Subject: Servo motor for our belt-driven axes

Hello,

We make motion kits that dealers sell to small machine builders. We need a brushless servo motor for the belt axes in these kits, about 3,000 a year. Dealers will also stock it as a spare, so it must go onto machines already in the field, and nobody should have to set the commutation after an encoder repair.

It bolts to a NEMA 34 face: four 5.5 mm holes on a 69.6 mm square and a 73 mm pilot, 2 mm high. The shaft is plain, 12.7 mm h6, and ends 30.2 mm in front of the face. Motors stand side by side at 95 mm centres. Please stay within 130 mm behind the face, 65 mm from the shaft axis to the top of the connectors, and 2.5 kg.

We need 1.65 N m continuous, 5 N m peak for a few seconds, 5,000 rpm and 750 W, bolted to a machine frame in a room at 25 °C. The belt pulls sideways with 150 N at the middle of the shaft extension. The axis never has to hold a load with the power off. The motor works indoors, to IP40.

Our drive has a 340 V bus and gives 7.4 A continuous and 22 A peak. It supplies 5 V at 0.2 A for feedback and reads A, B and index as line-driver pairs, three commutation signals and a normally closed over-temperature contact. Position must resolve to 0.1 degree. The feedback circuits need reinforced insulation from the bus, to IEC 61800-5-1.

Our cables end in MIL-DTL-26482 series 1 plugs, shell size 14. The motor needs the matching box receptacles: layout 14-12 with pins for power and layout 14-18 with sockets for feedback. Both must face the same way, square to the shaft.

Regards

---

**What the belt and the drive ask for**

The belt's 150 N acts 15.1 mm in front of the mounting face. The shaft must also pass 5 N m. At 5,000 rpm, 750 W is 750 / 524 = 1.43 N m, so 1.65 N m continuous applies up to about 4,300 rpm. Peak torque has to come from 22 A.

**Design decisions**

1. **Torque straight from the rotor.** A smaller motor with a 3:1 reducer would have to turn at 15,000 rpm, and its backlash would spoil the 0.1 degree. The shaft is therefore the output.

2. **5 N m from 22 A.**
   - The stator has 12 teeth, each wound with 34 turns of 0.8 mm wire, and the rotor has 8 poles. Four coils in series give a phase 136 turns.
   - With an estimated 41 mWb linked, torque is 1.5 × 4 × 0.041 × 6.8 = 1.67 N m at 6.8 A crest. At 22 A the same sum gives 5.4 N m, and saturation brings it to an estimated 5.1.
   - The stack is 34 mm long. At 33 mm the peak would be 5.1 × 33/34 = 4.95 N m, too little. So would 32 turns: 5.1 × 32/34 = 4.8 N m.
   - Line voltage at 5,000 rpm is √3 × 0.041 × 4 × 524 = 149 V crest, well under the bus.
   - The field alternates at 333 Hz, so the sheets are 0.35 mm M270-35A electrical steel.

3. **Magnets that stay on.** Eight NdFeB magnets are bonded to flats on a sintered steel core. At 5,000 rpm each pulls with 0.0097 kg × 0.0193 m × 524² = 51 N, which is 0.12 MPa over its 12.5 × 34 mm seat. A 0.3 mm phenolic laminate sleeve encloses them and, being an insulator, carries no eddy currents. Even unglued, the magnets would load it to only 8 × 51 / (2π × 0.3 × 34) = 6 MPa, a tenth of its strength. The running gap is (44 − 43) / 2 = 0.5 mm.

4. **Up to 73 W out through the flange.**
   - One alternative clamps a bare stack between two end castings. Heat would then have to cross up to 97 varnished sheets to reach the flange.
   - Instead the stack is shrunk into an aluminium barrel that is one piece with the flange and touches every sheet's rim.
   - The fit is 0.07 to 0.18 mm tight. With both parts 70 K warmer, aluminium outgrows steel by 10e-6 × 78 × 70 = 0.055 mm, so even the loosest stack stays gripped. The tightest stretches the barrel by up to 0.18 / 78 = 0.23%, or 160 MPa, about the yield strength of A380. Stress and creep at the thin flutes must be worked out before release.

5. **A belt load on two small bearings.**
   - The bearing centres are 14 and 68.5 mm behind the face. The front one carries 150 × 83.6 / 54.5 = 230 N and the rear one 80 N. A 6202 and a 6201 suit the shaft sizes. With the spring's push, the 6202 carries 0.56 × 230 + 2 × 90 = 309 N of its 7.8 kN rating: 50,000 hours at 5,000 rpm.
   - The front bearing is held both ways on both rings, so the pulley stays in place. The rear one slides, and a wave spring preloads it with 90 N.
   - An aluminium seat would open by 10e-6 × 35 × 60 = 0.021 mm over 60 K. The front bearing therefore sits in a C45 steel liner, and the housing is cast round it.
   - The shaft is stainless steel 420. At its 12.7 mm end, bending is 150 × 13.9 / 201 = 10 MPa and peak torsion 12 MPa. In the sharp circlip groove, 14.3 mm across, bending is 150 × 23.6 / 287 = 12 MPa. Even five times that, for the notch, is far below the 250 MPa or so that 420 steel endures.

6. **Commutation with nothing to set.**
   - A key clocks the stack in a flute of the housing. Its play is 0.17 mm a side at 39 mm radius: 0.25 degree, or 1 degree electrical.
   - A dowel clocks the end bell in another flute, and pegs clock the encoder case and board. A flat on the shaft clocks the commutation magnet.
   - The disc has 1,000 lines. Four edges a line give 360 / 4,000 = 0.09 degree.
   - A shoulder on the shaft sets the sensor's gap at 0.85 mm with the spring holding the shaft forward.

7. **Two connectors within 130 mm.** Each receptacle flange is 28.6 mm square. One behind the other, they would lengthen the motor from 118 to 147 mm. Side by side at 30.5 mm centres they fit across the 85 mm top of a feedback housing only 35 mm long.

8. **340 V beside 5 V.**
   - Slot liners stand 2.5 mm out of the stack at both ends. A tee-shaped PPSU wedge shuts each slot and parts its two coils.
   - The 130 °C thermal switch has an insulating boot and triple-insulated leads, because its contact joins the feedback circuits.
   - Three phase leads plug into a star board behind the winding, through a window in the end bell. An earth lead has its own screw. Thirteen wires join the encoder board to its receptacle. No wire crosses to the rotor.

**Making 3,000 a year**

- Housing, end bell and feedback housing: die cast in aluminium A380, with 0.5 mm stock on their joint faces. Draft and cored holes follow the die's pull; the receptacle openings lie across it and are milled.
- Laminations: stamped in a progressive die. The small key at the rim costs no extra step.
- End insulators and encoder case: moulded in PBT-GF30. One insulator shape serves both ends.
- Rotor core: pressed and sintered with its magnet seats, then bored true to them.
- Shaft: turned, the flat milled, and all seats ground in one holding.
- Rear cover: laser cut. Gaskets: die cut.
- Bought: bearings, circlips, spring, magnets, code disc, thermal switch, plugs, receptacles and screws.

**Assembly and service**

1. Bond the stack, fit insulators and liners, wind the coils, slide in the wedges, add switch and star board, and varnish.
2. Press the core on the shaft with a magnet seat over the flat, bond magnets and sleeve, balance, and press on the rear bearing.
3. Heat the housing to 190 °C and drop in the stator. The bore grows by 22e-6 × 165 × 78 = 0.28 mm, which leaves 0.1 mm of play at the tightest fit. Finish the rear spigot once it has cooled.
4. Fit the front bearing and its circlip, press in the rotor, and fit the shaft's circlip.
5. Add the end bell with dowel, grommet and spring, and drive four M4 × 60 screws from the front.
6. Fit code wheel, encoder case and board, and plug in the thermal switch.
7. Fit the feedback housing with two M3 screws, so that it stays put while the earth lead and the other two plugs are connected. Close it with gasket, cover and four M4 × 45 screws.

The encoder comes out from the rear with the motor still on its machine. The tie screws' heads lie in the mounting face, so bearing work means taking the motor off.

**Check against the brief**

- NEMA 34 face, pilot and shaft: met, 5.5 mm holes on 69.6 mm, pilot 73 × 2 mm, shaft 12.7 h6 ending at 30.2 mm.
- 95 mm centres: met, 85.4 mm wide.
- 130 mm behind the face: met, 118.1 mm over the screw heads.
- 65 mm from axis to connector tops: met, 55.5 mm.
- 2.5 kg: met by estimate, 2.2 kg; to be weighed.
- 1.65 N m continuous: to be tested. Copper loss is 1.5 × 6.8² × 0.68 Ω = 47 W. Iron, magnets and bearings add up to 26 W, so the winding could reach 25 + 73 × 1.4 = 127 °C, only 3 K under the switch. Bimetal switches commonly vary by 5 K, so a higher-rated one must be chosen, within what the insulation stands.
- 5 N m peak: to be tested first. The estimate of 5.1 N m has almost no margin, and leakage at the stack's ends could use it up. If so, the stack must grow; 11.9 mm of length is free. The peak also heats the copper by 494 W / (194 g × 0.385 J/gK) = 6.6 K a second, so how long a hot motor can give it must be worked out.
- 750 W at 5,000 rpm and 25 °C: to be tested. The estimate is 25 + 63 W × 1.4 K/W = 113 °C in the winding. In a 40 °C room it would be 128 °C, only 2 K under the switch, so this too needs the higher-rated one.
- 150 N side pull: met, at the loads and stresses above.
- 0.1 degree: met, 0.09 degree.
- No commutation setting: met. The plays of key, dowel, pegs and flat add up to under 2 degrees, or 8 electrical, which costs 1% of the torque.
- Drive signals and 5 V supply: to be tested. Sensor, Hall latches and line driver aren't in the model yet; their current, ratings and pin orders need checking against data sheets.
- Reinforced insulation: to be tested at 3 kV from winding to feedback contacts. Phase and feedback wires share one housing, so the clearances between them must be checked too.
- IP40: to be tested. The shaft has no seal, only the bearings' shields.
- Receptacles: layouts met, both on top. The casting's draft tilts them 0.5 degree from square, so their seats must be milled level.
- Sensor gap: open. A rearward push on the shaft that overcomes the 90 N spring can close the sensor's gap to about 0.45 mm. The sensor's range must be confirmed, or the front bearing's end play shimmed out.

design.py (build123d, millimetres) builds the pieces and their assembly, and ends with product, the parts list, where each made piece names the folder of its shop programs. Its other words: bodies: what moves as one, the first standing still; joins: how the copies of a body hold; joints: a tree, each at 0 in the pose drawn; flexible: thin and springy; cables: drawn only; order: each copy with the way it comes from, and how far; show: about six seconds of the product at work; stands: false if it is held, hung or bolted down; mounted: what a wall, door or bench holds; part_of: the larger machine; in_place: wound, tied or threaded where it sits; yearly: how many are made in a year; spec: the ratings, loads, sizes and flows of such a product; drives: what moves each axis; tools: tool points with their payload; tolerances: datums, sizes and fits that matter, by piece. Part 1 of 2:

FILE: design.py
"""NEMA 34 brushless servo motor: 12 slots, 8 poles, commutating encoder, two bayonet receptacles.

Pieces are built about the motor's axis: z runs from the mounting face to the rear and y is up.
A size that ends in _Z is a station behind the mounting face."""

import math
from functools import cache

from build123d import *


# Mounting face and shaft end, to NEMA ICS 16 size 34
BOLT_SQUARE, BOLT_D = 69.6, 5.5
PILOT_D, PILOT_H = 73, 2
SHAFT_D, SHAFT_OUT, TIP_CHAMFER = 12.7, 30.2, 0.6
SHOULDER_OUT, ROOT_R = 1.2, 0.5

# Shop sizes
LEAD_IN, EDGE_BREAK = 0.5, 0.3
STOCK, CAST_R = 0.5, 1  # machining stock and fillets of the die castings
SKIN_DRAFT, RIB_DRAFT = 0.5, 3
GLUE_LINE, MOULDED_PLAY, REAM_STOCK = 0.15, 0.1, 0.2  # glue line and play are a side
M4, M4_CLEAR, M3, M3_CLEAR, M25, M25_CLEAR = 4, 4.5, 3, 3.4, 2.5, 2.9
PAN_HEAD_H, WASHER_T, LUG_WASHER_T = {M4: 3.1, M25: 2.1}, 0.5, 0.8
WASHERS = {M4: (9, 4.3), M25: (6, 2.7)}

# Housing: flange and barrel in one casting
FRAME, FLANGE_R, FLANGE_T, HOUSING_L = 85.4, 5, 6.4, 55
NOTCH, NOTCH_ROOT_R, NOTCH_EDGE_R = 29.4, 4, 2.6  # axis to the walls of the corner notches, and their radii
RUN_OUT = 0.1  # the notches' rounds run out half this far beyond the flats
TIE_CIRCLE, TIE_ANGLE, TIE_SINK_D, TIE_SINK, TIE_L = 88, 32.5, 9, 4.5, 60
KEY_ANGLE = 90 - TIE_ANGLE  # the free flutes, which clock stator and end bell
CORE_D, CORE_DRAFT, FLOOR_Z = 77.4, 1.3, 2.5
FLUTE_W, FLUTE_DRAFT, FLUTE_Z, FREE_FLUTE_Z = 6.4, 1, 7.5, 4
SPIGOT_D, SPIGOT_H, SPIGOT_PLAY = 81, 3.5, 0.03  # centres the end bell, H7/g7, and carries the stator seat past the end of the stack
SPIGOT_Z = HOUSING_L + SPIGOT_H
NOSE_D, NOSE_Z, RIB_T, RIB_Z = 47, 13, 2.5, 9

# Bearings, as bore, outside, width and the inner ring's outside
FRONT_BEARING = (15, 35, 11, 21.4)  # 6202-2Z/C3
REAR_BEARING = (12, 32, 10, 18.4)  # 6201-2Z/C3
FRONT_BEARING_Z = 8.5
REAR_BEARING_Z = 63.5
BALL_D, BALL_PLAY = 6, 0.05
RACE_W, SHIELD_SUNK, SHIELD_LIP, SHIELD_GAP = 2.5, 0.3, 1.2, 0.2
SEAT_TIGHT, SEAT_BAND = 0.003, [-0.003, 0.002]  # within j5: takes up to 10 um of the bearings' 11 to 25 um of clearance
LINER_D = 41
LINER_LIP, LINER_LIP_D = 2, 30.5
LINER_END_Z = FRONT_BEARING_Z + FRONT_BEARING[2] + LINER_LIP
ANCHOR_D, ANCHOR_W, ANCHOR_Z = 39.6, 3, 1.5  # the groove that the casting fills
CLIP_T, CLIP_GROOVE_D, CLIP_GROOVE_W = 1.5, 37, 1.6  # DIN 472, 35 x 1.5
CLIP_W, CLIP_OFFSET, CLIP_GAP, CLIP_EYE_R, CLIP_EYE_ANGLE, CLIP_EYE_D = 2.7, 0.7, 40, 15, 24, 2.5
SHAFT_CLIP_T, SHAFT_GROOVE_D, SHAFT_GROOVE_W = 1, 14.3, 1.1  # DIN 471, 15 x 1
SHAFT_CLIP_W, SHAFT_CLIP_OFFSET, SHAFT_EYE_R, SHAFT_EYE_ANGLE, SHAFT_EYE_D = 1.7, 0.5, 9, 18, 1.7
SPRING_D, SPRING_BORE, SPRING_T, SPRING_ROOM, SPRING_BITE = 31.6, 25, 0.4, 2, 0.2

# Stator
SLOTS, STATOR_D, STATOR_BORE = 12, 78, 44
STATOR_TIGHT, RIM_BAND = 0.09, [-0.01, 0.08]  # shrunk into a JS6 seat, which still grips the smallest stack when the motor is hot
SLOT_PITCH = 360 / SLOTS
SHEET_T, STACK_L, STACK_Z = 0.35, 34, 23
SHEETS = round(STACK_L / SHEET_T)  # the stack is gauged to half a sheet under the bonding press; the count follows the strip
TOOTH_W, TOOTH_NECK, TOOTH_ROOT, SLOT_MOUTH, SLOT_R = 6.6, 23.4, 34.4, 2.5, 0.5  # neck and root: from the axis, along the tooth
KEY_W, KEY_H, KEY_R = 4.8, 1.2, 0.2  # the key's root rounds pass the sharp edges of the flute at its narrow end
JIG_CIRCLE, JIG_HOLE = 73.5, 2  # the die's pilots, and the pins of the stacking jig
PAPER_T, PAPER_PLAY, CREEPAGE = 0.25, 0.05, 2.5  # the slot liners, which stand out of both ends of the stack by the creepage
PAPER_L, LINING = STACK_L + 2 * CREEPAGE, PAPER_T + PAPER_PLAY
WEDGE_T, WEDGE_L, WEDGE_R = 1, 46, 0.3
CHEEK_D, CHEEK_BORE, CHEEK_T, CHEEK_WALL, SADDLE_R = 74.5, 44.4, 2.7, 1.6, 1.5  # the end insulators
GUARD_T, GUARD_H, FENCE_H, MOULD_DRAFT = 1.2, 3.5, 5.5, 1
POST_CIRCLE, POST_D, POST_H, POST_PIN_D, POST_NOTCH = 71.6, 2.6, 8.8, 1.4, 1.6
WIRE_D, TURNS = 0.8, 34  # in layers of 10, 10, 8, 5 and 1
NEEDLE_LANE = 2.2  # stays free between two coils for the winding needle, 1.8 wide
COIL_IN, COIL_OUT = TOOTH_NECK + LINING + WEDGE_T + 2 * PAPER_PLAY, TOOTH_ROOT - LINING
FORMER_W, FORMER_L = TOOTH_W + 2 * LINING, STACK_L + 2 * (CHEEK_T + SADDLE_R)
LEAD_RADII, LEAD_HOLE, LEAD_OUT = (25.3, 33), 1, 0.6  # a coil's start and finish
BOARD_T, STAR_BOARD_D = 1.6, 72
STAR_BOARD_Z = STACK_Z + STACK_L + CHEEK_T + POST_H
WIRE_NOTCH_D = 5
SWITCH = (5.4, 13.5, 2.4)
SWITCH_ANGLE, SWITCH_R = 135, 29.6
BOOT_T, BOOT_SKIRT = 0.5, 6  # the switch's insulating boot, and how far it reaches along the leads

# Rotor
POLES = 8
COLLAR_D, CORE_BORE, WAIST_D = 20, 18, 16.4
CORE_TIGHT, CORE_BAND = 0.035, [-0.007, 0.004]  # H6/s6: at its least, 0.017, it holds 50 N m and 5 kN warm
STUB_D, STUB_PLAY, STUB_END_Z = 8, 0.01, 89.5
CORE_FLATS, MAGNET_W, MAGNET_D = 35, 12.5, 42.1
CROWN_R = 13  # opens the gap toward a magnet's edges: cogging and ripple stay within 0.035 N m peak to peak, cold and warm
ROTOR_CORE_D = 38.5  # over the ribs that space the magnets
TRIM_D, TRIM_DEPTH = 30, 3  # the balancing recess in each end of the core, whose rim holds the putty
PUTTY_T, PUTTY_ARC = 1, 10
SLEEVE_T, SLEEVE_BORE = 0.3, MAGNET_D + 2 * GLUE_LINE

# End bell; its depths are from the joint with the housing
BODY, BODY_R, BELL_L, EAR_STEP, BELL_DRAFT, BELL_NOTCH = 85, 5.5, 22, 9.5, 0.75, 29.2
EAR_SQUARE = 74
BELL_BORE, BELL_CORE_DRAFT = 76.5, 2
BELL_SEAT = SPIGOT_H + 0.5  # takes the housing's spigot, and stays 2 clear of the stack
DECK_D, DECK_FLATS, DECK_H, DECK_T = 79, 76.7, 2, 3.5  # the rear wall, whose flats pilot and clock the feedback housing
DECK = BELL_L + DECK_H
REGISTER_D, REGISTER_H, SHAFT_HOLE = 38, 1, 14
BOSS_D, BOSS_FACE, BELL_RIB, SCREW_BOSS_D, BAY_R = 38, 8, 18, 6, 1.5
POCKET_FROM, POCKET_WALL, EAR_T, EAR_BOSS_W, EAR_RIB_W = 20, 2.5, 3, 7.5, 3.5
SCALLOP_D, SCALLOP_ANGLE = 8, 21  # coring that keeps the walls even
TAP_LEADS = {M4: (3.2, 8.6), M3: (2.5, 6)}  # diameter and depth of the cored leads
DOWEL_D, DOWEL_TIGHT, DOWEL_L, DOWEL_IN, DOWEL_CIRCLE, CORED_D, CORED_L = 6, 0.02, 14, 10, 87, 5.4, 10.6
RELIEF_W = 6.5  # opens the cored holes into the spigot's seat, so that no skin is left
WINDOW, WINDOW_AT = (9, 16), 29
GROMMET_R, GROMMET_HOLE, GROMMET_BORE, GROMMET_D, GROMMET_LIP = 30.5, 9, 6, 12, 1.5
EARTH_R, EARTH_ANGLE = 30, -30
DECK_Z = HOUSING_L + DECK

# Feedback housing and cover
CAN_Z, CAN_L, COVER_T, COVER_SCREW_L = HOUSING_L + BELL_L, 35, 3, 45
CAN_WALL, CAN_CORE_DRAFT, CAN_BLEND = 4, 1.5, 2
PORT_BOSS_D, PORT_MOUTH, PORT_WAIST = 9.5, 5.9, 4.6  # the cover screws' cored ways
CAN_SCREW_L, CAN_SCREW_OFF, CAN_WAY_MOUTH, CAN_SINK_D, CAN_SINK = 30, 8, 4.7, 6, 11  # the housing's own two screws, under the cover
CAN_TAP_L = CAN_SCREW_L - (CAN_L - CAN_SINK) + 2
CAN_LEAN = (CAN_L + STOCK) * math.tan(math.radians(SKIN_DRAFT))
REBATE, REBATE_DEPTH = 1, 1  # the cover seats on the rim and squeezes its foam by a third
COVER_GASKET_T, COVER_GASKET_W, GASKET_PLAY = 1.5, 3, 0.3
PLUG_GASKET_T, SQUEEZED = 0.8, 0.8
COVER_Z = CAN_Z + CAN_L

# Receptacles, to MIL-DTL-26482 series 1, shell size 14
MS_Z, MS_APART = 95.2, 30.5
MS_FLANGE, MS_FLANGE_T, MS_FLANGE_R, MS_HOLES, MS_HOLE_D = 28.6, 1.6, 2, 23, 3
MS_BARREL_D, MS_BORE, MS_H, MS_FLOOR = 22.2, 18.9, 12.5, 4
MS_BACK_D, MS_BACK_L, MS_INSERT_D, MS_CUPS = 20.9, 8, 15.5, 11
PANEL_HOLE = 22.5  # passes the largest rear shell of this size, 22.2
MS_NOSE_D, MS_NOSE_H, MS_PIN_H = 16.5, 12.1, 10.2
MS_ROOT_R, KEYWAY_DEPTH = 0.8, 0.7
BAYONET_D, BAYONET_OUT, BAYONET_DOWN = 2.1, 1.2, 2.4
KEYWAYS = ((180, 3.2), (75, 1.6), (40, 1.6), (325, 1.6), (275, 1.6))  # angle and width
POWER_PIN, SIGNAL_PIN = (1.6, 2.6), (1, 1.8)  # sizes 16 and 20: pin and barrel

# Encoder
CASE_WALL, CASE_H, CASE_SCREWS, CASE_EAR_D = 2, 12, 46, 7
CASE_PEG_D, CASE_PEG_HOLE, CASE_PEG_ANGLES = 1.4, 1.5, (0, 150)
CASE_PEG_R = (REGISTER_D + CASE_WALL) / 2
CLOCK_R, CLOCK_ANGLE, CLOCK_HOLE, CLOCK_PEG_D, CLOCK_PEG_L = 25, 120, 3, 2.9, 2.5  # the peg that clocks the case in the end bell
ENCODER_D, ENCODER_EAR_D, ENCODER_HOLE = 44, 8, 2.7
ENCODER_Z = DECK_Z + CASE_H
SENSOR_H, SENSOR_GAP = 1.05, 0.85
DISC_D, DISC_BORE, DISC_T, DISC_PLAY = 31, 22, 1.5, 0.02
RING_D, RING_PLAY = 19, 0.03
SHAFT_FLOAT = 0.2  # the wave spring opens the sensor's gap by the play of circlip and front bearing, so the disc stands this much closer
DISC_Z = ENCODER_Z - SENSOR_H - SENSOR_GAP + SHAFT_FLOAT - DISC_T
HUB_D, HUB_NECK, HUB_FLANGE_D, HUB_FLANGE_T, HUB_RIM = 16, 5.5, 26, 1.5, 1.2
HUB_Z = DISC_Z - HUB_FLANGE_T - HUB_NECK  # the shaft's shoulder, which sets the sensor's gap
SET_SCREW_L, SET_SCREW_UP, FLAT_DEPTH, FLAT_L = 5, 3, 1, 8

# Plugs inside: the header's width, length and height, and the mated height
PHASE_PLUG, SIGNAL_PLUG, THERMAL_PLUG = (5.2, 11.5, 9, 20), (4.3, 19.5, 4.2, 7.3), (4.3, 5.8, 4.2, 7.3)
PHASE_PITCH, PHASE_PIN_D, PHASE_HOLE, SIGNAL_PITCH, SIGNALS = 3.5, 1.6, 1.9, 1.25, 13
SHROUD_T, SHROUD_FLOOR, SOLDER_TAB = 0.6, 1.5, 1
LATCH_W, LATCH_T, BARB, BARB_H, LATCH_ROOT = 2, 0.4, 0.35, 1, 1
SIGNAL_AT, THERMAL_AT = (0, -13), (-15, 0)
LUG_D, LUG_HOLE, LUG_T, LUG_L, LUG_BARREL_D, LUG_BARREL_H = 8, 4.3, 0.8, 13, 3.6, 2
POWER_WIRE, SIGNAL_WIRE, THERMAL_WIRE = 2, 0.8, 1


def polar(radius, angle):
    return radius * math.cos(math.radians(angle)), radius * math.sin(math.radians(angle))


def circle_of(diameter, count, first=0):
    return [polar(diameter / 2, first + k * 360 / count) for k in range(count)]


def square_of(side):
    return [(x * side / 2, y * side / 2) for x, y in ((1, 1), (-1, 1), (-1, -1), (1, -1))]


FLIP = Rot(180, 0, 0)
TOOTH_ANGLES = [(k + 0.5) * SLOT_PITCH for k in range(SLOTS)]
TIES = circle_of(TIE_CIRCLE, 4, TIE_ANGLE)
JIG_PINS = circle_of(JIG_CIRCLE, 3, TOOTH_ANGLES[0])
POSTS = circle_of(POST_CIRCLE, 3, TOOTH_ANGLES[0])
PHASE_PINS = [(WINDOW_AT, k * PHASE_PITCH) for k in (0, 1, -1)]  # U, V, W
DOWEL_AT = polar(DOWEL_CIRCLE / 2, KEY_ANGLE + 180)
GROMMET_AT = (-GROMMET_R, 0)
EARTH_AT = polar(EARTH_R, EARTH_ANGLE)
CAN_SCREWS = [(side * EAR_SQUARE / 2, side * (CAN_SCREW_OFF - EAR_SQUARE / 2)) for side in (1, -1)]
CASE_HOLES = circle_of(CASE_SCREWS, 2, 90)
CLOCK_AT = polar(CLOCK_R, CLOCK_ANGLE)
CASE_PEGS = [polar(CASE_PEG_R, a) for a in CASE_PEG_ANGLES]
ROOF = Pos(0, BODY / 2, -STOCK) * Rot(SKIN_DRAFT, 0, 0)  # the feedback housing's top, which leans by its draft
MS_SEATS = [Plane(ROOF * Location(Plane((side * MS_APART / 2, 0, MS_Z - CAN_Z + STOCK), (0, 0, -1), (0, 1, 0)))) for side in (1, -1)]
POWER_PINS = [(2.3, 0), (0, 4), (0, -4), (-2.3, 0)]  # layout 14-12: three phases and earth
SPARE_PINS = [polar(6.2, side + a) for side in (0, 180) for a in (-45, -15, 15, 45)]
SOCKETS = [(0, 0), *circle_of(6.6, 6, 30), *circle_of(12.8, 11)]  # layout 14-18


def turned(*points):
    """Half section of a round piece, through (diameter, z) points."""
    with BuildSketch(Plane.XZ) as section:
        Polygon(*[(d / 2, z) for d, z in points], align=None)
    return section.sketch


def band(outside, bore, z0, z1):
    """Half section of a plain ring."""
    return turned((bore, z0), (outside, z0), (outside, z1), (bore, z1))


def rims(builder, *circles):
    """The round edges about the axis at the given (diameter, z)."""
    edges = builder.edges().filter_by(GeomType.CIRCLE)
    return [e for e in edges for d, z in circles if abs(e.radius - d / 2) < 1e-3 and (e.arc_center - Vector(0, 0, z)).length < 1e-3]


def level(builder, z):
    """The edges that lie flat at height z."""
    return builder.edges().filter_by(lambda e: all(abs((e @ t).Z - z) < 1e-4 for t in (0, 0.5, 1)))


def corners(builder):
    """A sketch's vertices at which the outline kinks."""
    return [v for face in builder.faces() for v in face.vertices()
            if Vector.cross(*[e.tangent_at(Vector(v)) for e in face.edges() if v in e.vertices()]).length > 0.01]


def drafted(sketch, depth, angle):
    """A level sketch drawn out along z, its sides leaning in by the draft angle."""
    with BuildPart() as prism:
        extrude(sketch, depth, dir=(0, 0, 1))
        draft(prism.faces().filter_by(Plane.XY, reverse=True), Plane(sketch.edges()[0] @ 0, z_dir=(0, 0, depth)), angle)
    return prism.part


def core_pin(d, z0, z1):
    with BuildPart() as pin:
        revolve(turned((0, z0), (d, z0), (d - 2 * (z1 - z0) * math.tan(math.radians(RIB_DRAFT)), z1), (0, z1)))
        fillet(level(pin, z1), CAST_R / 2)
    return pin.part


def notched_square(z, side, notch):
    """The barrel's outline: a square with a notch for a mounting bolt in each corner."""
    with BuildSketch(Plane.XY.offset(z)) as outline:
        Rectangle(side + RUN_OUT, 2 * notch)
        Rectangle(2 * notch, side + RUN_OUT)
        fillet(outline.vertices().sort_by_distance((0, 0, 0))[:4], NOTCH_ROOT_R + NOTCH - notch)
        fillet(outline.vertices().sort_by_distance((0, 0, 0))[-8:], NOTCH_EDGE_R - NOTCH + notch)
    return outline.sketch


# ---------------------------------------------------------------- frame

@cache
def housing_casting():
    """The housing as it leaves the die."""
    joint, end, length = HOUSING_L + STOCK, SPIGOT_Z + STOCK, HOUSING_L + 2 * STOCK
    floor_d = CORE_D - 2 * (end - FLOOR_Z) * math.tan(math.radians(CORE_DRAFT))
    nose_root = NOSE_D + 2 * (NOSE_Z - FLOOR_Z) * math.tan(math.radians(RIB_DRAFT))
    with BuildSketch(Plane.XY.offset(end)) as flute:
        with Locations((TIE_CIRCLE / 2 - FLUTE_W, 0)):
            SlotCenterToCenter(2 * FLUTE_W, FLUTE_W)
    with BuildPart() as room:
        revolve(turned((0, NOSE_Z), (NOSE_D, NOSE_Z), (nose_root, FLOOR_Z), (floor_d, FLOOR_Z), (CORE_D, end), (0, end)))
        with BuildSketch(Plane.XY.offset(RIB_Z)) as rib:
            with Locations(((NOSE_D + CORE_D) / 4, 0)):
                Rectangle(CORE_D / 4, RIB_T)
        with PolarLocations(0, 8):
            add(drafted(rib.sketch, -RIB_Z, -RIB_DRAFT), mode=Mode.SUBTRACT)
        fillet(room.edges().filter_by_position(Axis.Z, 0, RIB_Z - CAST_R), CAST_R)
    with BuildPart() as casting:
        add(drafted(notched_square(-STOCK, FRAME, NOTCH), length, SKIN_DRAFT))
        revolve(band(2 * FRAME, 0, -STOCK, FLANGE_T))
        fillet(level(casting, FLANGE_T).sort_by(SortBy.LENGTH)[:-1], CAST_R)
        with BuildSketch(Plane.XY.offset(-STOCK)) as flange:
            RectangleRounded(FRAME, FRAME, FLANGE_R)
        add(drafted(flange.sketch, length + STOCK, SKIN_DRAFT), mode=Mode.INTERSECT)
        revolve(turned((0, -STOCK), (PILOT_D + 3 * STOCK, -STOCK), (PILOT_D + 2 * STOCK, -PILOT_H - STOCK), (0, -PILOT_H - STOCK)))
        revolve(turned((0, joint), (SPIGOT_D + 3 * STOCK, joint), (SPIGOT_D + 2 * STOCK, end), (0, end)))
        fillet(rims(casting, (PILOT_D + 3 * STOCK, -STOCK), (SPIGOT_D + 3 * STOCK, joint)), CAST_R / 2)
        add(room.part, mode=Mode.SUBTRACT)
        # eight flutes keep the wall even; four of them pass the tie screws
        for first, floor in ((TIE_ANGLE, FLUTE_Z), (KEY_ANGLE, FREE_FLUTE_Z)):
            with PolarLocations(0, 4, first):
                add(drafted(flute.sketch, floor - end, FLUTE_DRAFT), mode=Mode.SUBTRACT)
        with Locations(*TIES):
            add(core_pin(TIE_SINK_D - 2 * STOCK, -STOCK, TIE_SINK - STOCK), mode=Mode.SUBTRACT)
        # the liner's place
        revolve(band(LINER_D, 0, -PILOT_H - STOCK, NOSE_Z), mode=Mode.SUBTRACT)
        revolve(band(LINER_D, ANCHOR_D, ANCHOR_Z, ANCHOR_Z + ANCHOR_W))
    return casting.part


def make_housing():
    spigot = SPIGOT_D - SPIGOT_PLAY
    with BuildPart() as housing:
        add(housing_casting())
        # mounting face and pilot, which are masked against the paint
        revolve(turned((0, -PILOT_H), (PILOT_D, -PILOT_H), (PILOT_D, 0), (2 * FRAME, 0), (2 * FRAME, -2 * PILOT_H), (0, -2 * PILOT_H)), mode=Mode.SUBTRACT)
        chamfer(rims(housing, (PILOT_D, -PILOT_H)), EDGE_BREAK)
        # stator seat with its lead-in, spigot and rear face
        revolve(turned((0, STACK_Z), (STATOR_D, STACK_Z), (STATOR_D, SPIGOT_Z - LEAD_IN), (STATOR_D + 2 * LEAD_IN, SPIGOT_Z),
                       (spigot - 2 * EDGE_BREAK, SPIGOT_Z), (spigot, SPIGOT_Z - EDGE_BREAK), (spigot, HOUSING_L),
                       (2 * FRAME, HOUSING_L), (2 * FRAME, CAN_Z), (0, CAN_Z)), mode=Mode.SUBTRACT)
        with Locations(*square_of(BOLT_SQUARE)):
            Hole(BOLT_D / 2)
        with Locations(*[Pos(xy) * FLIP for xy in TIES]):
            CounterBoreHole(M4_CLEAR / 2, TIE_SINK_D / 2, TIE_SINK, FLUTE_Z + 1)
    return housing.part


def make_bearing_liner():
    seat = FRONT_BEARING[1]
    with BuildPart() as liner:
        revolve(band(LINER_D, seat, -PILOT_H, LINER_END_Z))
        revolve(band(seat, LINER_LIP_D, LINER_END_Z - LINER_LIP, LINER_END_Z))
        revolve(band(CLIP_GROOVE_D, 0, FRONT_BEARING_Z - CLIP_GROOVE_W, FRONT_BEARING_Z), mode=Mode.SUBTRACT)
        revolve(band(LINER_D, ANCHOR_D, ANCHOR_Z, ANCHOR_Z + ANCHOR_W), mode=Mode.SUBTRACT)
        chamfer(rims(liner, (seat, -PILOT_H)), EDGE_BREAK)
    return liner.part


@cache
def bell_casting():
    """The end bell as it leaves the die."""
    back, floor, mouth = BELL_L + STOCK, DECK - DECK_T, -STOCK
    slope = 2 * math.tan(math.radians(BELL_CORE_DRAFT))
    face, seat, top = BOSS_FACE - STOCK, REAR_BEARING[1] - STOCK, DECK + REGISTER_H + STOCK
    wall, boss = BELL_BORE - slope * (BELL_RIB - mouth), BOSS_D + slope * (BELL_RIB - face)
    with BuildPart() as room:
        revolve(turned((0, mouth), (BELL_BORE, mouth), (wall, BELL_RIB), (boss, BELL_RIB), (BOSS_D, face), (0, face)))
        # six bays between the ribs, which carry the bosses of the encoder and earth screws
        with BuildSketch(Plane.XY.offset(BELL_RIB)) as bays:
            Circle(wall / 2)
            Circle(boss / 2 + CAST_R, mode=Mode.SUBTRACT)
            with PolarLocations(0, 3, EARTH_ANGLE):
                Rectangle(BODY, RIB_T, mode=Mode.SUBTRACT)
            SlotCenterToCenter(CASE_SCREWS, SCREW_BOSS_D, rotation=90, mode=Mode.SUBTRACT)
            SlotCenterPoint(polar(wall / 2, EARTH_ANGLE), EARTH_AT, 2 * M4, mode=Mode.SUBTRACT)
            fillet(corners(bays), BAY_R)
        for bay in bays.sketch.faces():
            add(drafted(bay, floor - BELL_RIB, RIB_DRAFT))
        fillet(level(room, floor), BAY_R / 2)
    scallop = core_pin(SCALLOP_D, mouth, BELL_L - DECK_T)
    dowel_lead, tap_lead, small_lead = (core_pin(d, -STOCK, depth) for d, depth in ((CORED_D, CORED_L), TAP_LEADS[M4], TAP_LEADS[M3]))
    with BuildPart() as pocket:
        with BuildSketch(Plane.XY.offset(back)) as corner:
            with Locations((POCKET_FROM, POCKET_FROM)):
                Rectangle(*[BODY / 2 - POCKET_WALL - POCKET_FROM] * 2, align=Align.MIN)
            Circle(DECK_D / 2 + 3 * STOCK, mode=Mode.SUBTRACT)
            # each ear's boss runs into a rib; two of the ribs take the feedback housing's screws
            with Locations(square_of(EAR_SQUARE)[0]):
                Rectangle(2 * CAN_SCREW_OFF, EAR_BOSS_W, mode=Mode.SUBTRACT)
            with Locations((EAR_SQUARE / 2 - CAN_SCREW_OFF - SCREW_BOSS_D / 2, 0)):
                Rectangle(EAR_RIB_W, BODY, align=(Align.MIN, Align.CENTER), mode=Mode.SUBTRACT)
            fillet(corners(corner), BAY_R)
        for hollow in corner.sketch.faces():
            add(drafted(hollow, EAR_STEP + EAR_T - back, RIB_DRAFT))
        fillet(level(pocket, EAR_STEP + EAR_T), BAY_R / 2)
    with BuildPart() as casting:
        add(drafted(notched_square(back, BODY, BELL_NOTCH), -back - STOCK, BELL_DRAFT))
        revolve(band(2 * BODY, 0, EAR_STEP, back))
        fillet(level(casting, EAR_STEP).sort_by(SortBy.LENGTH)[:-1], CAST_R)
        with BuildSketch(Plane.XY.offset(back)) as ears:
            RectangleRounded(BODY, BODY, BODY_R)
        add(drafted(ears.sketch, mouth - STOCK - back, BELL_DRAFT), mode=Mode.INTERSECT)
        # rear wall and encoder register
        revolve(turned((0, back), (DECK_D + 3 * STOCK, back), (DECK_D + 2 * STOCK, DECK + STOCK),
                       (REGISTER_D + 3 * STOCK, DECK + STOCK), (REGISTER_D + 2 * STOCK, top), (0, top)))
        fillet(rims(casting, (DECK_D + 3 * STOCK, back), (REGISTER_D + 3 * STOCK, DECK + STOCK)), CAST_R / 2)
        add(room.part, mode=Mode.SUBTRACT)
        # cored bearing pocket and shaft hole
        revolve(turned((0, face), (seat, face), (seat - 2.5 * STOCK, floor - STOCK), (SHAFT_HOLE - STOCK, floor - STOCK), (SHAFT_HOLE - 3 * STOCK, top), (0, top)), mode=Mode.SUBTRACT)
        fillet(rims(casting, (seat - 2.5 * STOCK, floor - STOCK)), CAST_R)
        with PolarLocations(0, 4):
            add(pocket.part, mode=Mode.SUBTRACT)
        with Locations(*circle_of(BELL_BORE, 4, SCALLOP_ANGLE), *circle_of(BELL_BORE, 4, -SCALLOP_ANGLE)):
            add(scallop, mode=Mode.SUBTRACT)
        with Locations(*circle_of(DOWEL_CIRCLE, 4, KEY_ANGLE)):
            add(dowel_lead, mode=Mode.SUBTRACT)
        with Locations(*TIES):
            add(tap_lead, mode=Mode.SUBTRACT)
        with Locations(*[Pos(*xy, BELL_L) * FLIP for xy in square_of(EAR_SQUARE)]):
            add(tap_lead, mode=Mode.SUBTRACT)
        with PolarLocations(0, 4), Locations(Pos(*CAN_SCREWS[0], BELL_L) * FLIP):
            add(small_lead, mode=Mode.SUBTRACT)
    return casting.part


def dowel_relief(inset=0):
    """The notch from the spigot's seat to a cored hole on +x, or a line so far inside it."""
    with BuildSketch() as relief:
        with Locations((SPIGOT_D / 2, 0)):
            SlotCenterToCenter(DOWEL_CIRCLE - SPIGOT_D, RELIEF_W - 2 * inset)
    return relief.sketch


def bell_rim(inset):
    """A line so far inside the outline of the end bell's front face."""
    inset += (BELL_L + STOCK) * math.tan(math.radians(BELL_DRAFT))
    return notched_square(0, BODY - RUN_OUT - 2 * inset, BELL_NOTCH - inset)


def make_end_bell():
    register, seat, floor = REGISTER_D - 2 * MOULDED_PLAY, REAR_BEARING[1], DECK - DECK_T
    top, relief = DECK + REGISTER_H, dowel_relief()
    # the broken edge at the seam to the housing
    with BuildPart() as seam:
        revolve(band(2 * BODY, 0, 0, 2 * EDGE_BREAK))
        add(drafted(bell_rim(EDGE_BREAK), 2 * EDGE_BREAK, -45), mode=Mode.SUBTRACT)
    with BuildPart() as bell:
        add(bell_casting())
        # front: joint face, and the seats of spigot and bearing
        revolve(turned((0, BELL_SEAT), (SPIGOT_D, BELL_SEAT), (SPIGOT_D, LEAD_IN), (SPIGOT_D + 2 * LEAD_IN, 0), (2 * BODY, 0), (2 * BODY, -1), (0, -1)), mode=Mode.SUBTRACT)
        revolve(turned((0, 0), (BOSS_D + 2, 0), (BOSS_D + 2, BOSS_FACE), (seat, BOSS_FACE), (seat, floor), (SHAFT_HOLE, floor), (SHAFT_HOLE, top + 1), (0, top + 1)), mode=Mode.SUBTRACT)
        # rear: joint face, pilot with four flats, encoder face and register
        revolve(turned((0, top), (register, top), (register, DECK), (DECK_D, DECK), (DECK_D, BELL_L), (2 * BODY, BELL_L), (2 * BODY, top + 1), (0, top + 1)), mode=Mode.SUBTRACT)
        chamfer(rims(bell, (register, top), (DECK_D, DECK)), EDGE_BREAK)
        chamfer(rims(bell, (seat, BOSS_FACE)), LEAD_IN)
        add(seam.part, mode=Mode.SUBTRACT)
        with BuildSketch(Plane.XY.offset(BELL_L)):
            Rectangle(BODY, BODY)
            Rectangle(DECK_FLATS, DECK_FLATS, mode=Mode.SUBTRACT)
        extrude(amount=DECK_H, mode=Mode.SUBTRACT)
        with BuildSketch(Plane.XY.offset(DECK)):
            with Locations(PHASE_PINS[0]):
                SlotOverall(WINDOW[1], WINDOW[0], rotation=90)
            with Locations(GROMMET_AT):
                Circle(GROMMET_HOLE / 2)
        extrude(amount=-DECK_T - STOCK, mode=Mode.SUBTRACT)
        with BuildSketch():
            with PolarLocations(0, 4, KEY_ANGLE):
                add(relief)
        extrude(amount=BELL_SEAT, mode=Mode.SUBTRACT)
        with Locations(*square_of(EAR_SQUARE), EARTH_AT):
            Hole(M4 / 2)
        with Locations(*CASE_HOLES):
            Hole(M25 / 2)
        with Locations(CLOCK_AT):
            Hole(CLOCK_HOLE / 2)
        with Locations(*[(*xy, BELL_L) for xy in CAN_SCREWS]):
            Hole(M3 / 2, CAN_TAP_L)
        with Locations(*TIES):
            Hole(M4 / 2, EAR_STEP + 2 * EAR_T)
        with Locations(DOWEL_AT):
            Hole((DOWEL_D - REAM_STOCK) / 2, CORED_L)
            Hole((DOWEL_D - DOWEL_TIGHT) / 2, DOWEL_IN)
    return bell.part


def can_room(z, wider=0):
    """The inside of the feedback housing, between four screw bosses, two of them double."""
    with BuildSketch(Plane.XY.offset(z)) as room:
        Rectangle(*[BODY - 2 * (CAN_WALL - wider)] * 2)
        with Locations(*square_of(EAR_SQUARE)[::2]):
            Circle(PORT_BOSS_D / 2 - wider, mode=Mode.SUBTRACT)
        with Locations(*square_of(EAR_SQUARE)[1::2]):
            SlotCenterToCenter(2 * CAN_SCREW_OFF, PORT_BOSS_D - 2 * wider, rotation=90, mode=Mode.SUBTRACT)
        fillet(room.vertices(), CAN_BLEND + max(wider, 0))
    return room.sketch


def screw_way(mouth, waist):
    """Cored from both ends of the feedback housing."""
    with BuildPart() as way:
        revolve(turned((0, -STOCK), (mouth, -STOCK), (waist, CAN_L / 2), (mouth, CAN_L + STOCK), (0, CAN_L + STOCK)))
    return way.part


@cache
def can_casting():
    """The feedback housing as it leaves the die."""
    end = CAN_L + STOCK
    port, way = screw_way(PORT_MOUTH, PORT_WAIST), screw_way(CAN_WAY_MOUTH, M3_CLEAR)
    with BuildPart() as casting:
        with BuildSketch(Plane.XY.offset(-STOCK)) as outline:
            RectangleRounded(BODY, BODY, BODY_R)
        add(drafted(outline.sketch, end + STOCK, SKIN_DRAFT))
        add(drafted(can_room(-STOCK), end + STOCK, CAN_CORE_DRAFT), mode=Mode.SUBTRACT)
        with Locations(*square_of(EAR_SQUARE)):
            add(port, mode=Mode.SUBTRACT)
        with Locations(*CAN_SCREWS):
            add(way, mode=Mode.SUBTRACT)
    return casting.part


def make_feedback_housing():
    with BuildPart() as can:
        add(can_casting())
        revolve(band(2 * BODY, 0, 0, CAN_L), mode=Mode.INTERSECT)
        chamfer(can.faces().sort_by(Axis.Z)[0].inner_wires().sort_by(SortBy.LENGTH)[-1].edges(), LEAD_IN)
        chamfer(can.faces().sort_by(Axis.Z)[0].outer_wire().edges(), EDGE_BREAK)  # the seam to the end bell
        extrude(can_room(CAN_L, REBATE), -REBATE_DEPTH, mode=Mode.SUBTRACT)
        with Locations(*[(*xy, CAN_L) for xy in CAN_SCREWS]):
            Hole(CAN_SINK_D / 2, CAN_SINK)
        with BuildSketch(*MS_SEATS):
            Circle(PANEL_HOLE / 2)
            with Locations(*square_of(MS_HOLES)):
                Circle(M25 / 2)
        extrude(amount=-1.5 * CAN_WALL, mode=Mode.SUBTRACT)
    return can.part


def make_cover_gasket():
    """A frame that lies in the rebate, inboard of the screws."""
    with BuildPart() as gasket:
        extrude(can_room(0, REBATE - GASKET_PLAY), COVER_GASKET_T)
        extrude(can_room(0, REBATE - GASKET_PLAY - COVER_GASKET_W), COVER_GASKET_T, mode=Mode.SUBTRACT)
    return gasket.part


def make_rear_cover():
    with BuildPart() as cover:
        with BuildSketch():
            RectangleRounded(BODY - 2 * CAN_LEAN, BODY - 2 * CAN_LEAN, BODY_R - CAN_LEAN)
            with Locations(*square_of(EAR_SQUARE)):
                Circle(M4_CLEAR / 2, mode=Mode.SUBTRACT)
        extrude(amount=COVER_T)
    return cover.part


def make_receptacle_gasket():
    with BuildPart() as gasket:
        with BuildSketch():
            RectangleRounded(MS_FLANGE, MS_FLANGE, MS_FLANGE_R)
            Circle(PANEL_HOLE / 2, mode=Mode.SUBTRACT)
            with Locations(*square_of(MS_HOLES)):
                Circle(MS_HOLE_D / 2, mode=Mode.SUBTRACT)
        extrude(amount=PLUG_GASKET_T)
    return gasket.part


# ---------------------------------------------------------------- stator

def slot_corners(inset=0):
    """Corners of the slot on +x, or of a line so far inside it: mouth, neck, root, bottom, root, neck."""
    half = SLOT_PITCH / 2
    neck, root = (Vector(u, -TOOTH_W / 2 - inset).rotate(Axis.Z, half) for u in (TOOTH_NECK + inset, TOOTH_ROOT - inset))
    mouth, bottom = (u / math.cos(math.radians(half)) for u in (TOOTH_NECK + inset, TOOTH_ROOT - inset))
    return [(mouth, 0), (neck.X, -neck.Y), (root.X, -root.Y), (bottom, 0), (root.X, root.Y), (neck.X, neck.Y)]


def slot_outline(inset=0):
    with BuildSketch() as slot:
        Polygon(*slot_corners(inset), align=None)
        with Locations((STATOR_BORE / 2 + 1, 0)):
            Rectangle(2 * SLOT_MOUTH, SLOT_MOUTH)
        fillet(slot.vertices(), SLOT_R)
    return slot.sketch


def lamination_blank():
    """A disc with the key that clocks the stack in a flute of the housing."""
    with BuildSketch() as blank:
        Circle((STATOR_D + STATOR_TIGHT) / 2)
        with PolarLocations(STATOR_D / 2, 1, KEY_ANGLE):
            Rectangle(2 * KEY_H, KEY_W)
        fillet(blank.vertices().sort_by_distance((*polar(STATOR_D / 2, KEY_ANGLE), 0))[:4], KEY_R)
    return blank.sketch


def make_stator_lamination():
    blank, slot = lamination_blank(), slot_outline()
    with BuildPart() as lamination:
        with BuildSketch():
            add(blank)
            Circle(STATOR_BORE / 2, mode=Mode.SUBTRACT)
            with PolarLocations(0, SLOTS):
                add(slot, mode=Mode.SUBTRACT)
            with Locations(*JIG_PINS):
                Circle(JIG_HOLE / 2, mode=Mode.SUBTRACT)
        extrude(amount=SHEET_T)
    return lamination.part


def slot_room(inset):
    with BuildSketch() as room:
        Polygon(*slot_corners(inset), align=None)
        fillet(room.vertices(), SLOT_R + PAPER_PLAY - inset)
    return room.sketch


def make_slot_liner():
    """One folded sheet lines the slot on +x from lip to lip, for more than the length of the stack."""
    outside, inside = slot_room(PAPER_PLAY), slot_room(LINING)
    with BuildPart() as liner:
        with BuildSketch():
            add(outside)
            add(inside, mode=Mode.SUBTRACT)
            with Locations((TOOTH_NECK, 0)):
                Rectangle(2 * SLOT_MOUTH, SLOT_MOUTH, mode=Mode.SUBTRACT)
        extrude(amount=PAPER_L)
    return liner.part


def make_slot_wedge():
    """A tee: its head shuts the slot behind the liner's lips, and its blade stands in the needle's lane between two phases."""
    mouth, low, _, bottom, _, high = map(Vector, slot_corners(LINING + PAPER_PLAY))
    with BuildPart() as wedge:
        with BuildSketch() as tee:
            Polygon(mouth, low, low + polar(WEDGE_T, -SLOT_PITCH / 2), mouth + (WEDGE_T, 0), high + polar(WEDGE_T, SLOT_PITCH / 2), high, align=None)
            with Locations((COIL_IN, 0)):
                Rectangle(bottom.X - WEDGE_R / 2 - COIL_IN, WEDGE_T, align=(Align.MIN, Align.CENTER))
            fillet(tee.vertices(), WEDGE_R)
        extrude(amount=WEDGE_L)
    return wedge.part


def make_end_insulator():
    """A cheek that backs the ends of the slot liners, with a round saddle over each tooth that traps them and carries the end turns."""
    face = Plane.XY.offset(CHEEK_T)
    window = drafted(face * slot_outline(-PAPER_PLAY), -CHEEK_T, -RIB_DRAFT)  # its draft leads the liner in
    with BuildPart() as saddle:
        with BuildSketch(face):
            with Locations((COIL_IN - GUARD_T / 2, 0)):
                Rectangle(COIL_OUT - COIL_IN + GUARD_T, FORMER_W, align=(Align.MIN, Align.CENTER))
        extrude(amount=SADDLE_R, both=True)
        fillet(saddle.edges().filter_by(Axis.X).group_by(Axis.Z)[-1], SADDLE_R)
        split(bisect_by=face)
    with BuildPart() as cheek:
        with BuildSketch():
            Circle(CHEEK_D / 2)
            RegularPolygon(CHEEK_BORE / 2, SLOTS, major_radius=False, mode=Mode.SUBTRACT)
            with PolarLocations((COIL_IN + COIL_OUT) / 2, SLOTS, TOOTH_ANGLES[0]):
                RectangleRounded(COIL_OUT - COIL_IN - CHEEK_WALL, TOOTH_W - 2 * CHEEK_WALL, SLOT_R, mode=Mode.SUBTRACT)
        extrude(amount=CHEEK_T)
        with PolarLocations(0, SLOTS):
            add(window, mode=Mode.SUBTRACT)
        with PolarLocations(0, SLOTS, TOOTH_ANGLES[0]):
            add(saddle.part)
        # guards and fence keep the end turns off rotor and housing
        with BuildSketch(face):
            with PolarLocations(COIL_IN - GUARD_T / 2, SLOTS, TOOTH_ANGLES[0]):
                RectangleRounded(GUARD_T, TOOTH_W, SLOT_R)
        extrude(amount=GUARD_H, taper=MOULD_DRAFT)
        with BuildSketch(face):
            with PolarLocations(COIL_OUT + GUARD_T / 2, SLOTS, TOOTH_ANGLES[0]):
                RectangleRounded(GUARD_T, FORMER_W + 2 * coil_build(COIL_OUT), SLOT_R)
        extrude(amount=FENCE_H, taper=MOULD_DRAFT)
        # posts for the star board
        with BuildSketch(face):
            with Locations(*POSTS):
                Circle(POST_D / 2)
        extrude(amount=POST_H, taper=MOULD_DRAFT)
        with BuildSketch(face.offset(POST_H)):
            with Locations(*POSTS):
                Circle(POST_PIN_D / 2)
        extrude(amount=BOARD_T, taper=RIB_DRAFT)
    return cheek.part


def coil_build(radius):
    """How thick a coil is so far along its tooth: from the liner to the needle's lane."""
    half = math.radians(SLOT_PITCH / 2)
    return radius * math.tan(half) - FORMER_W / 2 - NEEDLE_LANE / 2 / math.cos(half)


def make_stator_coil():
    """The turns round the tooth on +x, with start and finish standing to the rear."""
    with BuildPart() as coil:
        for radius in (COIL_IN, COIL_OUT):
            build = coil_build(radius)
            with BuildSketch(Plane.YZ.offset(radius)):
                RectangleRounded(FORMER_W + 2 * build, FORMER_L + 2 * build, SADDLE_R + build)
        loft(ruled=True)
        with BuildSketch(Plane.YZ):
            RectangleRounded(FORMER_W, FORMER_L, SADDLE_R)
        extrude(amount=TOOTH_ROOT, mode=Mode.SUBTRACT)
        with BuildSketch(Plane.XY.offset(FORMER_L / 2)):
            with Locations(*[(r, 0) for r in LEAD_RADII]):
                Circle(WIRE_D / 2)
        extrude(amount=POST_H - SADDLE_R + BOARD_T + LEAD_OUT)
    return coil.part


def star_board_outline():
    with BuildSketch() as outline:
        Circle(STAR_BOARD_D / 2)
        Circle(CHEEK_BORE / 2, mode=Mode.SUBTRACT)
        with Locations(*POSTS):
            Circle(POST_NOTCH / 2, mode=Mode.SUBTRACT)
        with Locations((-STAR_BOARD_D / 2, 0)):
            Circle(WIRE_NOTCH_D / 2, mode=Mode.SUBTRACT)
    return outline.sketch


def make_star_board():
    with BuildPart() as board:
        extrude(star_board_outline(), BOARD_T)
        with Locations(*[polar(r, a) for r in LEAD_RADII for a in TOOTH_ANGLES]):
            Hole(LEAD_HOLE / 2)
        with Locations(*PHASE_PINS):
            Hole(PHASE_HOLE / 2)
    return board.part


def make_thermal_switch():
    with BuildPart() as switch:
        Box(*SWITCH, align=(Align.CENTER, Align.CENTER, Align.MIN))
        fillet(switch.edges().filter_by(Axis.Y), SWITCH[2] / 3)
    return switch.part


def make_switch_boot():
    """Shut at one end, and open toward the leads."""
    wide, long, high = SWITCH
    with BuildPart() as boot:
        for wall, mode in ((BOOT_T, Mode.ADD), (0, Mode.SUBTRACT)):
            with BuildSketch(Plane.XZ.offset(long / 2 + wall)):
                with Locations((0, high / 2)):
                    RectangleRounded(wide + 2 * wall, high + 2 * wall, high / 3 + wall)
            extrude(amount=-(wall + long + BOOT_SKIRT), mode=mode)
    return boot.part


# ---------------------------------------------------------------- rotor

SHAFT_STEPS = [  # diameter, and the station where it ends
    (SHAFT_D, -SHOULDER_OUT),
    (FRONT_BEARING[0] + SEAT_TIGHT, FRONT_BEARING_Z + FRONT_BEARING[2]),
    (COLLAR_D, STACK_Z + TRIM_DEPTH),
    (CORE_BORE + CORE_TIGHT, STACK_Z + STACK_L - TRIM_DEPTH),
    (WAIST_D, REAR_BEARING_Z),
    (REAR_BEARING[0] + SEAT_TIGHT, HUB_Z),
    (STUB_D - STUB_PLAY, STUB_END_Z),
]


def make_shaft():
    starts = [-SHAFT_OUT] + [z for _, z in SHAFT_STEPS]
    shoulders = [(max(a[0], b[0]), a[1]) for a, b in zip(SHAFT_STEPS, SHAFT_STEPS[1:])]
    with BuildPart() as shaft:
        revolve(turned((0, -SHAFT_OUT), *[(d, z) for (d, end), start in zip(SHAFT_STEPS, starts) for z in (start, end)], (0, STUB_END_Z)))
        chamfer(rims(shaft, (SHAFT_D, -SHAFT_OUT)), TIP_CHAMFER)
        chamfer(rims(shaft, *shoulders, SHAFT_STEPS[-1]), EDGE_BREAK)
        fillet(rims(shaft, SHAFT_STEPS[0]), ROOT_R)
        revolve(band(COLLAR_D, SHAFT_GROOVE_D, FRONT_BEARING_Z - SHAFT_GROOVE_W, FRONT_BEARING_Z), mode=Mode.SUBTRACT)
        # the flat takes the encoder's set screw, and clocks core and commutation magnet
        with Locations((0, STUB_D / 2 - FLAT_DEPTH, STUB_END_Z)):
            Box(STUB_D, STUB_D, FLAT_L, align=(Align.CENTER, Align.MIN, Align.MAX), mode=Mode.SUBTRACT)
    return shaft.part


def core_outline():
    """Eight flat seats for the magnets, with ribs between them."""
    with BuildSketch() as outline:
        Circle(ROTOR_CORE_D / 2)
        with PolarLocations(CORE_FLATS / 2, POLES):
            Rectangle(MAGNET_W, MAGNET_W + 2 * GLUE_LINE, align=(Align.MIN, Align.CENTER), mode=Mode.SUBTRACT)
    return outline.sketch


def make_rotor_core():
    outline = core_outline()
    with BuildPart() as core:
        with BuildSketch():
            add(outline)
            Circle(CORE_BORE / 2, mode=Mode.SUBTRACT)
        extrude(amount=STACK_L)
        for end in (0, STACK_L):
            revolve(band(TRIM_D, 0, end - TRIM_DEPTH, end + TRIM_DEPTH), mode=Mode.SUBTRACT)
        chamfer(rims(core, (CORE_BORE, TRIM_DEPTH)), LEAD_IN)
    return core.part


def make_balancing_putty():
    with BuildPart() as putty:
        revolve(band(TRIM_D, TRIM_D - 2 * PUTTY_T, 0, TRIM_DEPTH), revolution_arc=PUTTY_ARC)
    return putty.part


def make_rotor_magnet():
    with BuildPart() as magnet:
        with BuildSketch():
            with Locations((MAGNET_D / 2 - CROWN_R, 0)):
                Circle(CROWN_R)
            with Locations((CORE_FLATS / 2, 0)):
                Rectangle(MAGNET_W, MAGNET_W, align=(Align.MIN, Align.CENTER), mode=Mode.INTERSECT)
        extrude(amount=STACK_L)
        chamfer(magnet.edges().filter_by(GeomType.CIRCLE), EDGE_BREAK)  # leads the sleeve on
    return magnet.part


def plain_ring(outside, bore, thickness):
    with BuildPart() as ring:
        revolve(band(outside, bore, 0, thickness))
    return ring.part


def make_magnet_sleeve():
    return plain_ring(SLEEVE_BORE + 2 * SLEEVE_T, SLEEVE_BORE, STACK_L)


def make_inner_ring(bore, outside, width, land):
    with BuildPart() as ring:
        revolve(band(land, bore, 0, width))
        chamfer(rims(ring, (bore, 0), (bore, width)), LEAD_IN)
        with Locations((0, 0, width / 2)):
            Torus((bore + outside) / 4, BALL_D / 2 + BALL_PLAY, mode=Mode.SUBTRACT)
    return ring.part


def make_outer_ring(bore, outside, width, land):
    # outer ring, row of balls and two pressed shields as one solid
    with BuildPart() as ring:
        revolve(band(outside, land + 2 * SHIELD_GAP, 0, width))
        with Locations((0, 0, width / 2)):
            Torus((bore + outside) / 4, BALL_D / 2)
        chamfer(rims(ring, (outside, 0), (outside, width)), LEAD_IN)
        for face in (0, width):
            revolve(band(outside - 2 * RACE_W, 0, face - SHIELD_SUNK, face + SHIELD_SUNK), mode=Mode.SUBTRACT)
            revolve(band(land + 2 * SHIELD_LIP, 0, face - SHIELD_LIP, face + SHIELD_LIP), mode=Mode.SUBTRACT)
    return ring.part


def make_circlip():
    with BuildPart() as clip:
        with BuildSketch():
            Circle(CLIP_GROOVE_D / 2)
            with Locations((CLIP_OFFSET, 0)):
                Circle(CLIP_GROOVE_D / 2 - CLIP_W, mode=Mode.SUBTRACT)
            Polygon((0, 0), polar(CLIP_GROOVE_D, -CLIP_GAP / 2), polar(CLIP_GROOVE_D, CLIP_GAP / 2), align=None, mode=Mode.SUBTRACT)
            with Locations(polar(CLIP_EYE_R, CLIP_EYE_ANGLE), polar(CLIP_EYE_R, -CLIP_EYE_ANGLE)):
                Circle(CLIP_W)
                Circle(CLIP_EYE_D / 2, mode=Mode.SUBTRACT)
        extrude(amount=CLIP_T)
    return clip.part


def make_shaft_circlip():
    with BuildPart() as clip:
        with BuildSketch():
            with Locations((-SHAFT_CLIP_OFFSET, 0)):
                Circle(SHAFT_GROOVE_D / 2 + SHAFT_CLIP_W)
            Circle(SHAFT_GROOVE_D / 2, mode=Mode.SUBTRACT)
            Polygon((0, 0), polar(SHAFT_GROOVE_D, -CLIP_GAP / 2), polar(SHAFT_GROOVE_D, CLIP_GAP / 2), align=None, mode=Mode.SUBTRACT)
            with Locations(polar(SHAFT_EYE_R, SHAFT_EYE_ANGLE), polar(SHAFT_EYE_R, -SHAFT_EYE_ANGLE)):
                Circle(SHAFT_CLIP_W)
                Circle(SHAFT_EYE_D / 2, mode=Mode.SUBTRACT)
        extrude(amount=SHAFT_CLIP_T)
    return clip.part


def make_wave_spring():
    """Three waves, which press on the rear bearing's outer ring."""
    rise = SPRING_ROOM + SPRING_BITE - SPRING_T
    with BuildLine() as edges:
        for d in (SPRING_D, SPRING_BORE):
            Spline(*[(*polar(d / 2, a), rise * (1 + math.sin(math.radians(3 * a))) / 2) for a in range(5, 360, 5)])
    with BuildPart() as spring:
        add(Solid.extrude(Face.make_surface_from_curves(*edges.edges()), (0, 0, SPRING_T)))
    return spring.part


# ---------------------------------------------------------------- encoder

def make_encoder_hub():
    face = HUB_NECK + HUB_FLANGE_T
    pilot = DISC_BORE - DISC_PLAY
    with BuildPart() as hub:
        revolve(band(HUB_D, STUB_D, 0, HUB_NECK))
        revolve(band(HUB_FLANGE_D, STUB_D, HUB_NECK, face))
        # the rim centres the disc; the magnet lies inside it
        revolve(band(pilot, RING_D + 2 * LEAD_IN, face, face + HUB_RIM))
        chamfer(rims(hub, (HUB_D, 0), (pilot, face + HUB_RIM)), EDGE_BREAK)
        chamfer(rims(hub, (STUB_D, 0)), LEAD_IN)
        with BuildSketch(Plane.XZ):
            with Locations((0, SET_SCREW_UP)):
                Circle(M3 / 2)
        extrude(amount=-HUB_D, mode=Mode.SUBTRACT)
    return hub.part


def make_code_disc():
    with BuildPart() as disc:
        revolve(band(DISC_D, DISC_BORE, 0, DISC_T))
        chamfer(rims(disc, (DISC_BORE, 0)), EDGE_BREAK)
    return disc.part


def make_commutation_magnet():
    """Its bore has a flat for the shaft's, under the middle of a north pole."""
    with BuildPart() as ring:
        with BuildSketch():
            Circle(RING_D / 2)
            Circle((STUB_D + RING_PLAY) / 2, mode=Mode.SUBTRACT)
            with Locations((0, STUB_D / 2 - FLAT_DEPTH + RING_PLAY / 2)):
                Rectangle(STUB_D, 2 * FLAT_DEPTH, align=(Align.CENTER, Align.MIN))
        extrude(amount=DISC_T)
        chamfer(ring.faces().sort_by(Axis.Z)[0].inner_wires()[0].edges(), EDGE_BREAK)
    return ring.part


def eared_disc(d, ear):
    """A disc with an ear round each encoder screw."""
    with BuildSketch() as outline:
        Circle(d / 2)
        SlotCenterToCenter(CASE_SCREWS, ear, rotation=90)
        fillet(corners(outline), CASE_WALL / 2)
    return outline.sketch


def make_encoder_case():
    with BuildPart() as case:
        add(drafted(eared_disc(REGISTER_D + 2 * CASE_WALL, CASE_EAR_D), CASE_H, MOULD_DRAFT))
        # a foot with the peg that puts the Hall latches over slots of the stator
        with BuildSketch():
            SlotCenterPoint(polar(CASE_PEG_R, CLOCK_ANGLE), CLOCK_AT, CASE_EAR_D)
        extrude(amount=CASE_WALL, taper=MOULD_DRAFT)
        with BuildSketch():
            with Locations(CLOCK_AT):
                Circle(CLOCK_PEG_D / 2)
        extrude(amount=-CLOCK_PEG_L)
        chamfer(level(case, -CLOCK_PEG_L), LEAD_IN)
        with BuildSketch(mode=Mode.PRIVATE) as openings:
            Circle(REGISTER_D / 2)
            with Locations(*CASE_HOLES):
                Circle(M25_CLEAR / 2)
        for opening in openings.faces():
            add(drafted(opening, CASE_H, -MOULD_DRAFT), mode=Mode.SUBTRACT)
        with BuildSketch(Plane.XY.offset(CASE_H)):
            with Locations(*CASE_PEGS):
                Circle(CASE_PEG_D / 2)
        extrude(amount=BOARD_T, taper=RIB_DRAFT)
    return case.part


def encoder_board_outline():
    with BuildSketch() as outline:
        add(eared_disc(ENCODER_D, ENCODER_EAR_D))
        with Locations(*CASE_HOLES):
            Circle(ENCODER_HOLE / 2, mode=Mode.SUBTRACT)
    return outline.sketch


def make_encoder_board():
    with BuildPart() as board:
        extrude(encoder_board_outline(), BOARD_T)
        with Locations(*CASE_PEGS):
            Hole(CASE_PEG_HOLE / 2)
    return board.part

# ---------------------------------------------------------------- connectors

def make_receptacle_shell():
    with BuildPart() as shell:
        with BuildSketch():
            RectangleRounded(MS_FLANGE, MS_FLANGE, MS_FLANGE_R)
            with Locations(*square_of(MS_HOLES)):
                Circle(MS_HOLE_D / 2, mode=Mode.SUBTRACT)
        extrude(amount=MS_FLANGE_T)
        revolve(band(MS_BARREL_D, 0, 0, MS_H))
        revolve(band(MS_BACK_D, 0, -MS_BACK_L, 0))
        fillet(rims(shell, (MS_BARREL_D, MS_FLANGE_T)), MS_ROOT_R)
        fillet(rims(shell, (MS_BARREL_D, MS_H)), EDGE_BREAK)
        revolve(band(MS_BORE, 0, MS_FLOOR, MS_H), mode=Mode.SUBTRACT)
        Hole(MS_INSERT_D / 2)
        with BuildSketch(Plane.XY.offset(MS_FLOOR)):
            for angle, width in KEYWAYS:
                with PolarLocations(MS_BORE / 2, 1, angle):
                    Rectangle(2 * KEYWAY_DEPTH, width)
        extrude(amount=MS_H, mode=Mode.SUBTRACT)
        with Locations((0, 0, MS_H - BAYONET_DOWN)):
            with PolarLocations(MS_BARREL_D / 2 + BAYONET_OUT, 3, 180):
                Cylinder(BAYONET_D / 2, BAYONET_OUT + EDGE_BREAK, rotation=(0, 90, 0), align=(Align.CENTER, Align.CENTER, Align.MAX))
        fillet(shell.edges().filter_by(GeomType.CIRCLE).filter_by(lambda e: abs(e.radius - BAYONET_D / 2) < 1e-3), EDGE_BREAK)
    return shell.part


def make_power_insert():
    with BuildPart() as insert:
        revolve(band(MS_INSERT_D, 0, -MS_BACK_L, MS_FLOOR))
        revolve(band(MS_BORE, 0, MS_FLOOR, MS_FLOOR + 1))
        for (_, barrel), places in ((POWER_PIN, POWER_PINS), (SIGNAL_PIN, SPARE_PINS)):
            with Locations(*places):
                Hole(barrel / 2)
    return insert.part


def make_feedback_insert():
    with BuildPart() as insert:
        revolve(band(MS_INSERT_D, 0, -MS_BACK_L, MS_FLOOR))
        revolve(band(MS_NOSE_D, 0, MS_FLOOR, MS_NOSE_H))
        fillet(rims(insert, (MS_NOSE_D, MS_NOSE_H)), EDGE_BREAK)
        with Locations(*SOCKETS):
            Hole(SIGNAL_PIN[1] / 2)
    return insert.part


def make_pin_contact(pin, barrel):
    with BuildPart() as contact:
        revolve(band(barrel, 0, -MS_CUPS, MS_FLOOR))
        revolve(band(pin, 0, MS_FLOOR, MS_PIN_H))
        fillet(rims(contact, (pin, MS_PIN_H)), 0.4 * pin)
    return contact.part


def make_socket_contact(pin, barrel):
    with BuildPart() as contact:
        revolve(band(barrel, 0, -MS_CUPS, MS_PIN_H))
        revolve(band(pin, 0, MS_FLOOR, MS_PIN_H), mode=Mode.SUBTRACT)
    return contact.part


def plug_outline(z, width, length):
    """A plug's nose, with the rib that keys it."""
    with BuildSketch(Plane.XY.offset(z)) as outline:
        Rectangle(width - 2 * SHROUD_T, length - 2 * SHROUD_T)
        Rectangle(width / 2, LATCH_W, align=(Align.MIN, Align.CENTER))
    return outline.sketch


def make_header(width, length, height, mated, tails=0):
    """With tails it stands in the board's holes; without, it is surface mounted and has a catch for its plug's latch."""
    with BuildPart() as header:
        Box(width, length, height, align=(Align.CENTER, Align.CENTER, Align.MIN))
        extrude(plug_outline(SHROUD_FLOOR, width, length if tails else length - 2 * SOLDER_TAB), height, mode=Mode.SUBTRACT)
        if tails:
            with GridLocations(0, PHASE_PITCH, 1, tails):
                Cylinder(PHASE_PIN_D / 2, BOARD_T + 1, align=(Align.CENTER, Align.CENTER, Align.MAX))
        else:
            with Locations((-width / 2, 0, height / 2)):
                Box(2 * BARB, LATCH_W, BARB_H, align=(Align.CENTER, Align.CENTER, Align.MAX), mode=Mode.SUBTRACT)
    return header.part


def make_plug(width, length, height, mated, latched=False):
    length -= 2 * SOLDER_TAB * latched
    with BuildPart() as plug:
        extrude(plug_outline(SHROUD_FLOOR, width, length), height - SHROUD_FLOOR)
        with BuildSketch(Plane.XY.offset(height)):
            RectangleRounded(width, length, SHROUD_T)
        extrude(amount=mated - height)
        if latched:
            side, arm, catch = -width / 2, -width / 2 - MOULDED_PLAY, height / 2
            with BuildSketch(Plane.XZ):
                Polygon((side, mated), (arm - LATCH_T, mated), (arm - LATCH_T, catch - BARB_H), (arm, catch - BARB_H), (side + BARB, catch),
                        (arm, catch), (arm, mated - LATCH_ROOT), (side, mated - LATCH_ROOT), align=None)
            extrude(amount=LATCH_W / 2, both=True)
    return plug.part


def make_grommet():
    with BuildPart() as grommet:
        revolve(band(GROMMET_D, GROMMET_BORE, -GROMMET_LIP, DECK_T + GROMMET_LIP))
        fillet(grommet.edges().filter_by(GeomType.CIRCLE), GROMMET_LIP / 2)
        revolve(band(GROMMET_D, GROMMET_HOLE, 0, DECK_T), mode=Mode.SUBTRACT)
    return grommet.part


def make_earth_lug():
    with BuildPart() as lug:
        with BuildSketch():
            Circle(LUG_D / 2)
            Rectangle(LUG_L, LUG_BARREL_D - 1, align=(Align.MIN, Align.CENTER))
            Circle(LUG_HOLE / 2, mode=Mode.SUBTRACT)
        extrude(amount=LUG_T)
        with BuildSketch(Plane.YZ.offset(LUG_L)):
            with Locations((0, LUG_BARREL_H)):
                Circle(LUG_BARREL_D / 2)
                Circle(POWER_WIRE / 2, mode=Mode.SUBTRACT)
        extrude(amount=-LUG_L / 2)
    return lug.part
